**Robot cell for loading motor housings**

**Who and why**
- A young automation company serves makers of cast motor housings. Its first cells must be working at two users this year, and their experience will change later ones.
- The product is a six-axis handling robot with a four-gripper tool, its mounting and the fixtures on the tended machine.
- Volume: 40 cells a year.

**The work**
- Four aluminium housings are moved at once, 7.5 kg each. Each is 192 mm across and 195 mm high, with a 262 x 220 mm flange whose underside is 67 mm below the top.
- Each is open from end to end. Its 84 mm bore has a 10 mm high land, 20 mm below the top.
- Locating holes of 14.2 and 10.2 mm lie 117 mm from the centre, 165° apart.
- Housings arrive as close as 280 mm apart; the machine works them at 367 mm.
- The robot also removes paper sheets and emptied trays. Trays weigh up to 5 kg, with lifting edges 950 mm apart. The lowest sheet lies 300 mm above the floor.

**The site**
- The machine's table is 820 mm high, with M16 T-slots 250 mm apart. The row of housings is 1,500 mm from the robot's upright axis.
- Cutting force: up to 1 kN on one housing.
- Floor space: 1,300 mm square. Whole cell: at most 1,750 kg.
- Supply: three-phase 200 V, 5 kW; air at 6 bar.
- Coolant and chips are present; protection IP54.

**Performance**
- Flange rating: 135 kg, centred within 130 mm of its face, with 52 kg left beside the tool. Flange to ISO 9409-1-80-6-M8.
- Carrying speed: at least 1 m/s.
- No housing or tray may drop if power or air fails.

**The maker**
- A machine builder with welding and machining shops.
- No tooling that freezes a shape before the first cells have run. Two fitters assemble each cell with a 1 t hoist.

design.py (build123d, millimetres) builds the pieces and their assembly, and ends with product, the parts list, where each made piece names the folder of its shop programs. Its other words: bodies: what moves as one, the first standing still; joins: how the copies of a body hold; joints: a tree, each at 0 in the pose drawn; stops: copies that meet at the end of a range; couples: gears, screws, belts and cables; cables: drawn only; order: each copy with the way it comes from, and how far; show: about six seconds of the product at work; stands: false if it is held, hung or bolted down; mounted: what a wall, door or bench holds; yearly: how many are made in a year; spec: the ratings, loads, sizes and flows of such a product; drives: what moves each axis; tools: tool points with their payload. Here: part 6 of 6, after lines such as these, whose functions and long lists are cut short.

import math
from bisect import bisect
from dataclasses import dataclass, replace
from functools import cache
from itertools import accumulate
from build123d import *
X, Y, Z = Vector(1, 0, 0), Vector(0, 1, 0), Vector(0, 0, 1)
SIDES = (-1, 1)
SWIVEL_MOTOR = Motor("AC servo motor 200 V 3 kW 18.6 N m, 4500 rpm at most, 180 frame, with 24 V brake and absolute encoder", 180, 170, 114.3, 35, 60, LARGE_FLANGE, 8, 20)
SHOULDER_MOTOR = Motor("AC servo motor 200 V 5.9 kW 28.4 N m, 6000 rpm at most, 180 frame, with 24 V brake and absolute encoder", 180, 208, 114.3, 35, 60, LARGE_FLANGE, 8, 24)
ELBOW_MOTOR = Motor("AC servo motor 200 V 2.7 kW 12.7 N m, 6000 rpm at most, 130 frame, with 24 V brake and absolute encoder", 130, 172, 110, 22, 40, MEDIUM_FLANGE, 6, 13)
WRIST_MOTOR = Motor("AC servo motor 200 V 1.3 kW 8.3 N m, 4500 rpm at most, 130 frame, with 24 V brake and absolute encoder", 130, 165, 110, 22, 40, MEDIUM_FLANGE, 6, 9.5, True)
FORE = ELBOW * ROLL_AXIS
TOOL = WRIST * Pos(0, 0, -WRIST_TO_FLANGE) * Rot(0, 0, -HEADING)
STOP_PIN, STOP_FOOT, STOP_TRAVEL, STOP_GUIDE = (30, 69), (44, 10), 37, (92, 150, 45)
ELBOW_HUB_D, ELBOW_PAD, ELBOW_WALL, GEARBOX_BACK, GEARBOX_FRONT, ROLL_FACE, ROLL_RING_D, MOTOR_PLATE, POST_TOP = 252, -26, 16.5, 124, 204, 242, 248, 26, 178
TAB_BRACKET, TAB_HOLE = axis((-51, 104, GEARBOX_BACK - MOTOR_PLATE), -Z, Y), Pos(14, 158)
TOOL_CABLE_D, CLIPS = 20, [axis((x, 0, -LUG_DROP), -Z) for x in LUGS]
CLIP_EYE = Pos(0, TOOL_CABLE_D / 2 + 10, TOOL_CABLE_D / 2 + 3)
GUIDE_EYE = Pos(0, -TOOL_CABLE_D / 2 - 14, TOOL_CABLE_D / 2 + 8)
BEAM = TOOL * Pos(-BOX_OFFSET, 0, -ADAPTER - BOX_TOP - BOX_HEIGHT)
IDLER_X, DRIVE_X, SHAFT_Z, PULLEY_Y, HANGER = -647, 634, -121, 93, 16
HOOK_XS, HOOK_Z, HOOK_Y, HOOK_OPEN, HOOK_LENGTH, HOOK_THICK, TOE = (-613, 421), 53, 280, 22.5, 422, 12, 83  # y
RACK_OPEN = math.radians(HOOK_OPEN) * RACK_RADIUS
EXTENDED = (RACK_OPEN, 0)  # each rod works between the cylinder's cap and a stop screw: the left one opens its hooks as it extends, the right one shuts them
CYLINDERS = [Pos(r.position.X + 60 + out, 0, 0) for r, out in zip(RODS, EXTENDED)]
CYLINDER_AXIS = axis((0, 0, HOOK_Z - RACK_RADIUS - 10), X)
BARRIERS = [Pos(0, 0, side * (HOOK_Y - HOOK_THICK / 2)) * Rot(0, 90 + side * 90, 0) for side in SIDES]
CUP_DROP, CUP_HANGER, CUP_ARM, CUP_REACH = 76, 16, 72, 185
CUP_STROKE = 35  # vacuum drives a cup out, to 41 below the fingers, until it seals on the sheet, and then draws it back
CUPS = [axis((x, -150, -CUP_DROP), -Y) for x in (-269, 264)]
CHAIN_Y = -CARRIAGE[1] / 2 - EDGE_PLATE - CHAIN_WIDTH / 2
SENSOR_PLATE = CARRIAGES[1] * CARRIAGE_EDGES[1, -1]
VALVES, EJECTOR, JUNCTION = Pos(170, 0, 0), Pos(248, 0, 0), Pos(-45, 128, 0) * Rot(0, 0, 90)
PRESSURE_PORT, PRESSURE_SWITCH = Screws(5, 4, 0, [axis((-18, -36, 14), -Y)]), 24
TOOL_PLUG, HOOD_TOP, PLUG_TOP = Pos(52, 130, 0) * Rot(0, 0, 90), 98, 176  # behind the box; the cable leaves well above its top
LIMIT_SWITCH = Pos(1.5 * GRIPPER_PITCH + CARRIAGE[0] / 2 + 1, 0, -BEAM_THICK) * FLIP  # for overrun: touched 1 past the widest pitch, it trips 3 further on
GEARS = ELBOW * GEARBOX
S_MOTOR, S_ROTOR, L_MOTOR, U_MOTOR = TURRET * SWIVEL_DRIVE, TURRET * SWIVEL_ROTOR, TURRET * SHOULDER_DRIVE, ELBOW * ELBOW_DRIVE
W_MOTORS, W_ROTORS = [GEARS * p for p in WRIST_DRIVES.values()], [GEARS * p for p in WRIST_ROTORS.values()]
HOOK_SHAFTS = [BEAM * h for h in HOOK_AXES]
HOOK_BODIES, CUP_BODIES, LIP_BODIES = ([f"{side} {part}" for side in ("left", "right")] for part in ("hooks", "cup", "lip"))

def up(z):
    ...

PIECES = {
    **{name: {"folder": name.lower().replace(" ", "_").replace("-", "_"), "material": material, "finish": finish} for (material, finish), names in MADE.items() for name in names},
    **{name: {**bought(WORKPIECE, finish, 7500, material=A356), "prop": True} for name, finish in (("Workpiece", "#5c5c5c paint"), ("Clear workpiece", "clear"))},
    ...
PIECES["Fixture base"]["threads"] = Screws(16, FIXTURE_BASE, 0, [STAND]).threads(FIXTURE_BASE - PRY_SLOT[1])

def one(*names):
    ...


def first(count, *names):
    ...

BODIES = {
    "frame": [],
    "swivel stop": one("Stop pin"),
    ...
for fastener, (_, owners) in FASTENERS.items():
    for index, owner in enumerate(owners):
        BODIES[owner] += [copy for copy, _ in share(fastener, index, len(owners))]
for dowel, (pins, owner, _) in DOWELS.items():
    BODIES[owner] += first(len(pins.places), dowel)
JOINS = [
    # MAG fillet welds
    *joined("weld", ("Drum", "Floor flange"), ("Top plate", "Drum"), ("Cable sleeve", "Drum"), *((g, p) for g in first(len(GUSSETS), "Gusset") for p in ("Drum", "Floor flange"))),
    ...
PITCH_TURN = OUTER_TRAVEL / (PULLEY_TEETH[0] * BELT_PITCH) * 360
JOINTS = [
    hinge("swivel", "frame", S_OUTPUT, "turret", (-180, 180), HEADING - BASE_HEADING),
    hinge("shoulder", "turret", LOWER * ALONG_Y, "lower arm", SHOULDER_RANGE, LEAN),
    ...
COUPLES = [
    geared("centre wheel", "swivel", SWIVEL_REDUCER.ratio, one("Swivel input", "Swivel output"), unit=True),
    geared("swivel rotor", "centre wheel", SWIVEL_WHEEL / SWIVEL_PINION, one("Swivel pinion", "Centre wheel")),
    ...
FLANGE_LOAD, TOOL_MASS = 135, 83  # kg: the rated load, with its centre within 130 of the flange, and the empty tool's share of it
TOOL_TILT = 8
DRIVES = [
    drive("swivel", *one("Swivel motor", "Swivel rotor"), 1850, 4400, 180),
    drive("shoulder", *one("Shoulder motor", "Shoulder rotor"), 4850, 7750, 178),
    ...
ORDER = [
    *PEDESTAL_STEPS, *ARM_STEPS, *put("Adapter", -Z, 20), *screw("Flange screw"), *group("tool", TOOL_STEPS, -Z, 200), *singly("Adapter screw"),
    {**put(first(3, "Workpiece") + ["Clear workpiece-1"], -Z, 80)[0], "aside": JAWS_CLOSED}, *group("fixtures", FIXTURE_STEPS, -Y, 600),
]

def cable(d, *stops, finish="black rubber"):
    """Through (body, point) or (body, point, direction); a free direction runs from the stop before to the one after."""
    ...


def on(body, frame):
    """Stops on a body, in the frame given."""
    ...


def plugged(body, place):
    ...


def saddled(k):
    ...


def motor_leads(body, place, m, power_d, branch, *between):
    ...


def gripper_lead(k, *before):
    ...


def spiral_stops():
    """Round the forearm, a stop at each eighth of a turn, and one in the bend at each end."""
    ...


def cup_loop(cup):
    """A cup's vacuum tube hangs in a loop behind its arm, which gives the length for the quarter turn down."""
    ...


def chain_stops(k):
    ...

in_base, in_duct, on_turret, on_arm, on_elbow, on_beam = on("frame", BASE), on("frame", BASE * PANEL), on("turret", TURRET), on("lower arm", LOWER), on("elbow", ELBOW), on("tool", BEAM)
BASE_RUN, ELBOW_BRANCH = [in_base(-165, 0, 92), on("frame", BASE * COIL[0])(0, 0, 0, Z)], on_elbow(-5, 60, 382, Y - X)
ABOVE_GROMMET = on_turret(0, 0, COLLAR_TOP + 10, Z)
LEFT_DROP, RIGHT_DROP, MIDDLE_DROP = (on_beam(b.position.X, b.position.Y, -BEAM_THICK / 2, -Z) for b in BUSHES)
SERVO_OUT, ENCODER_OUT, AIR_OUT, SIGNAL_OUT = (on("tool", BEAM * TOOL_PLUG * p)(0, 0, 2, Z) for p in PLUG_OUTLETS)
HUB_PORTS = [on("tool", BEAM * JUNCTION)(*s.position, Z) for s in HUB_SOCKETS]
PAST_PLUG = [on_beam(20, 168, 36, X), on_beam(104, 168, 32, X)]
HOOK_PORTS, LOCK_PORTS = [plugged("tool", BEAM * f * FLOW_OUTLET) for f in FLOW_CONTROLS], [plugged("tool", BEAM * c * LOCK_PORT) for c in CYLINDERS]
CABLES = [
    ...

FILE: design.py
    *motor_leads("turret", S_MOTOR, SWIVEL_MOTOR, 14, saddled(0), [on_turret(-275, -65, 485), on_turret(-300, 60, 560)], [on_turret(-255, -70, 505), on_turret(-255, 60, 620)]),
    *motor_leads("turret", L_MOTOR, SHOULDER_MOTOR, 14, ABOVE_GROMMET, [on_turret(12, 60, 385), on_turret(18, 165, 405)], [on_turret(22, 70, 372), on_turret(42, 225, 420)]),
    *motor_leads("elbow", U_MOTOR, ELBOW_MOTOR, 10, ELBOW_BRANCH, [on_elbow(-215, 105, 290), on_elbow(-215, 110, 70)], [on_elbow(-200, 120, 280), on_elbow(-180, 165, 70)]),
    *(lead for place, (y, z) in zip(W_MOTORS, ((90, 305), (70, 190), (-10, 290))) for lead in motor_leads("elbow", place, WRIST_MOTOR, 10, ELBOW_BRANCH, [on_elbow(-195, y, z + 20)], [on_elbow(-185, y - 15, z + 10)])),
    cable(TOOL_CABLE_D, saddled(3), on("elbow", GEARS)(*TAB_HOLE.position + Z * (GEARBOX_BACK - MOTOR_PLATE / 2), Z), on_elbow(250, 10, 368, X), on_elbow(365, -110, 290), on_elbow(400, -125, 120), on_elbow(480, -55, 85),
          on("forearm", FORE * CLIPS[0] * CLIP_EYE)(0, 0, 0, X), *spiral_stops(), on("forearm", FORE * CLIPS[1] * GUIDE_EYE)(0, 0, 0, X), on("tool", BEAM * TOOL_PLUG)(0, 0, PLUG_TOP - 14, -Z)),
    *(cable(d, out, on_beam(230, 62 + y, 14, X), on_beam(330, 40 + y, 8, X - Y), on_beam(400, -85 + y, 8, X), on_beam(570, -75 + y, 8, X), on_beam(DRIVE_X, -125, z - 45), on_beam(DRIVE_X, -175, z, -Y))
      for d, out, y, z in ((7, SERVO_OUT, 4, 110), (6, ENCODER_OUT, -4, 140))),
    *(cable(d, out, on_beam(x - 6, 100, 18), on_beam(x, 36, 14, -Y), finish=finish) for d, out, x, finish in ((8, AIR_OUT, 186, "blue plastic"), (5, SIGNAL_OUT, 148, "black rubber"))),
    *(cable(d, on_beam(197, y, 14, X), on_beam(228, y, 14, X), finish=finish) for d, y, finish in ((8, 22, "blue plastic"), (5, 8, "black rubber"))),
    cable(5, on_beam(TOOL_PLUG.position.X - 36, 140, 16, -X), on_beam(JUNCTION.position.X + 36, 140, 16, -X)),
    cable(12, on_beam(160, 36, 14, Y), on_beam(160, 130, 60), on_beam(80, 180, 44, -X), on_beam(-90, 168, 30), on_beam(-190, 52, 10), on_beam(-270, 20, 14), on_beam(-325, -70, 36), LEFT_DROP),
    *(cable(5, port, on_beam(-100, 125, 44), on_beam(-190, 52, 10)) for port in HUB_PORTS[2:5]),
    cable(12, on_beam(184, -36, 14, -Y), on_beam(176, -78, 30), RIGHT_DROP),
    cable(6, on_beam(256, -34, 16, -Y), on_beam(215, -85, 30), RIGHT_DROP, finish="blue plastic"),
    cable(6, on_beam(244, 34, 16, Y), on_beam(205, 90, 50), on_beam(160, 130, 60), finish="blue plastic"),
    *(cable(5, port, *PAST_PLUG, on_beam(138, 120, z + 4), on_beam(135.5, 70, z, -Y), on_beam(135.5, -50, z, -Y), on_beam(146, -92, z + 8), RIGHT_DROP) for port, z in zip(HUB_PORTS[6:8], (24, 30))),
    cable(4, HUB_PORTS[8], *PAST_PLUG, on_beam(200, 120, 46), on_beam(EJECTOR.position.X + 6, 45, 50), on_beam(EJECTOR.position.X + 6, 0, 50, -Y)),
    cable(4, HUB_PORTS[11], *PAST_PLUG, on_beam(138, 120, 42), on_beam(135.5, 70, 38, -Y), on_beam(135.5, -62, 38, -Y), on_beam(144, -78, 26, X - Z * 1.5),
          plugged("tool", BEAM * VALVES * PRESSURE_PORT.places[0] * up(PRESSURE_SWITCH))),
    gripper_lead(0, LEFT_DROP, on_beam(-385, -102, -44), *chain_stops(0)), gripper_lead(3, RIGHT_DROP, on_beam(215, -100, -40), on_beam(380, CHAIN_Y, -28), *chain_stops(3)),
    gripper_lead(1, LEFT_DROP, on_beam(-315, -108, -120)), gripper_lead(2, RIGHT_DROP, on_beam(125, -112, -80)),
    *(cable(6, on_beam(-270, 20, 14), *between, port, finish="blue plastic") for between, port in zip(([on_beam(-300, -40, 12), on_beam(-345, -64, 14, -X)], []), HOOK_PORTS[:2])),
    *(cable(6, on_beam(197, y, 14, X), on_beam(213, y - 18, 14, -Y), on_beam(232, y - 42, 12, X), on_beam(x, y - 42, 16, X), port, finish="blue plastic") for y, x, port in zip((-22, -30), (520, 600), HOOK_PORTS[2:])),
    *(cable(4, *run, on_beam(c.position.X + 17 - side * 24, 80, 24, X * side), port, finish="blue plastic")
      for c, side, port, run in zip(CYLINDERS, SIDES, LOCK_PORTS, ([on_beam(-190, 52, 10), on_beam(-260, 76, 8)], [on_beam(197, 32, 14, X), on_beam(213, 50, 16, Y), on_beam(240, 80, 12, X)]))),
    *(cable(4, *run, on_beam(c.position.X + 76 - side * 50, 66, 6), on_beam(c.position.X + 76, 22, CYLINDER_AXIS.position.Z, -Y))
      for c, side, run in zip(CYLINDERS, SIDES, ([HUB_PORTS[0], on_beam(-100, 112, 36), on_beam(-170, 58, 5, -X)], [HUB_PORTS[9], *PAST_PLUG, on_beam(270, 64, 4, X)]))),
    *(cable(4, drop, on_beam(c.position.X - 45, -86, -66 + z), on_beam(c.position.X, -96, z - CUP_DROP, -Y), finish="blue plastic") for drop, c in zip((LEFT_DROP, RIGHT_DROP), CUPS) for z in (-6, 6)),
    *(cable(6, drop, *cup_loop(c), on(body, BEAM * c)(-CUP_ARM - 4, 0, 4, Z), finish="blue plastic") for drop, c, body in zip((LEFT_DROP, RIGHT_DROP), CUPS, CUP_BODIES)),
    cable(4, LEFT_DROP, on_beam(-300, -88, -42), on_beam(-170, -94, -72), on_beam(-102, -88, -100), on("carriage 2", BEAM * SENSOR_PLATE)(18, -60, -5, -X)),
    cable(4, HUB_PORTS[10], *PAST_PLUG, on_beam(250, 62, 24), on_beam(296, 20, 24), MIDDLE_DROP, on_beam(345, 0, -30), on_beam(400, 0, -26, X), on_beam(LIMIT_SWITCH.position.X + 16, 0, -24, X)),
    *(cable(4, HUB_PORTS[1], on_beam(-104, 126, 36), on_beam(-200, 62, 4, -X), on_beam(-440, 62, 4, -X), on_beam(-520, y, 8 + 52 * (y < 0)), on_beam(-570, math.copysign(200, y), 20),
            *(on("left hooks", HOOK_SHAFTS[0] * b)(0, z, 6, -Y) for z in (-70, -HOOK_LENGTH + 27))) for b, y in zip(BARRIERS, (90, -20))),
]

product = {
    "name": "Six-axis handling robot with a four-gripper tool, pedestal and fixtures",
    "yearly": 40,
    "pieces": PIECES,
    "bodies": BODIES,
    "joins": JOINS,
    "joints": JOINTS,
    "stops": [*({"joint": "swivel stop", "at": side * STOP_TRAVEL, "between": one("Stop pin", "Stop guide")} for side in SIDES),
              *({"joint": f"{side} rack", "at": out - RACK_OPEN, "between": [f"Rack-{k}", f"Rack stop screw-{k}"]} for k, (side, out) in enumerate(zip(("left", "right"), EXTENDED), 1))],
    "couples": COUPLES,
    "drives": DRIVES,
    # The flange's rated load includes the tool; the payload is what it leaves for the work.
    "tools": [{"on": "Tool flange-1", "at": TOOL.position, "flange_load_kg": FLANGE_LOAD, "payload_kg": FLANGE_LOAD - TOOL_MASS}],
    "cables": CABLES,
    "order": ORDER,
    "show": [
        {"move": {"shoulder": -14, "elbow": -2, "bend": 12}, "seconds": 1},
        {"move": {"swivel": -80, "twist": 60, "pitch": -PITCH_TURN}, "seconds": 2.3},
        {"move": {"shoulder": 2, "elbow": -8, "bend": -10, "left cup": 90, "right cup": 90, "left rack": RACK_OPEN, "right rack": -RACK_OPEN}, "seconds": 1.3},
        {"move": {"left lip": CUP_STROKE, "right lip": CUP_STROKE}, "seconds": 0.3},
        {"move": {"left lip": 0, "right lip": 0}, "seconds": 0.3},
        {"move": {"shoulder": -14, "elbow": -2, "bend": 12, "left cup": 0, "right cup": 0, "left rack": 0, "right rack": 0}, "seconds": 1.3},
        {"move": {"roll": -TOOL_TILT}, "seconds": 0.5},  # tips the coolant off the housings
        {"move": {"roll": 0}, "seconds": 0.5},
        {"move": {"swivel": 0, "twist": 0, "pitch": 0}, "seconds": 2.3},
        {"move": {"shoulder": 0, "elbow": 0, "bend": 0}, "seconds": 1},
    ],
    "stands": False,
    "mounted": ["Floor flange-1", *first(3, "Leg")],
    "spec": {"grams": 1552000, "volts": 200, "watts": 5000, "ip": 54, "mates": [["Tool flange-1", "PCD 80"]]},
}
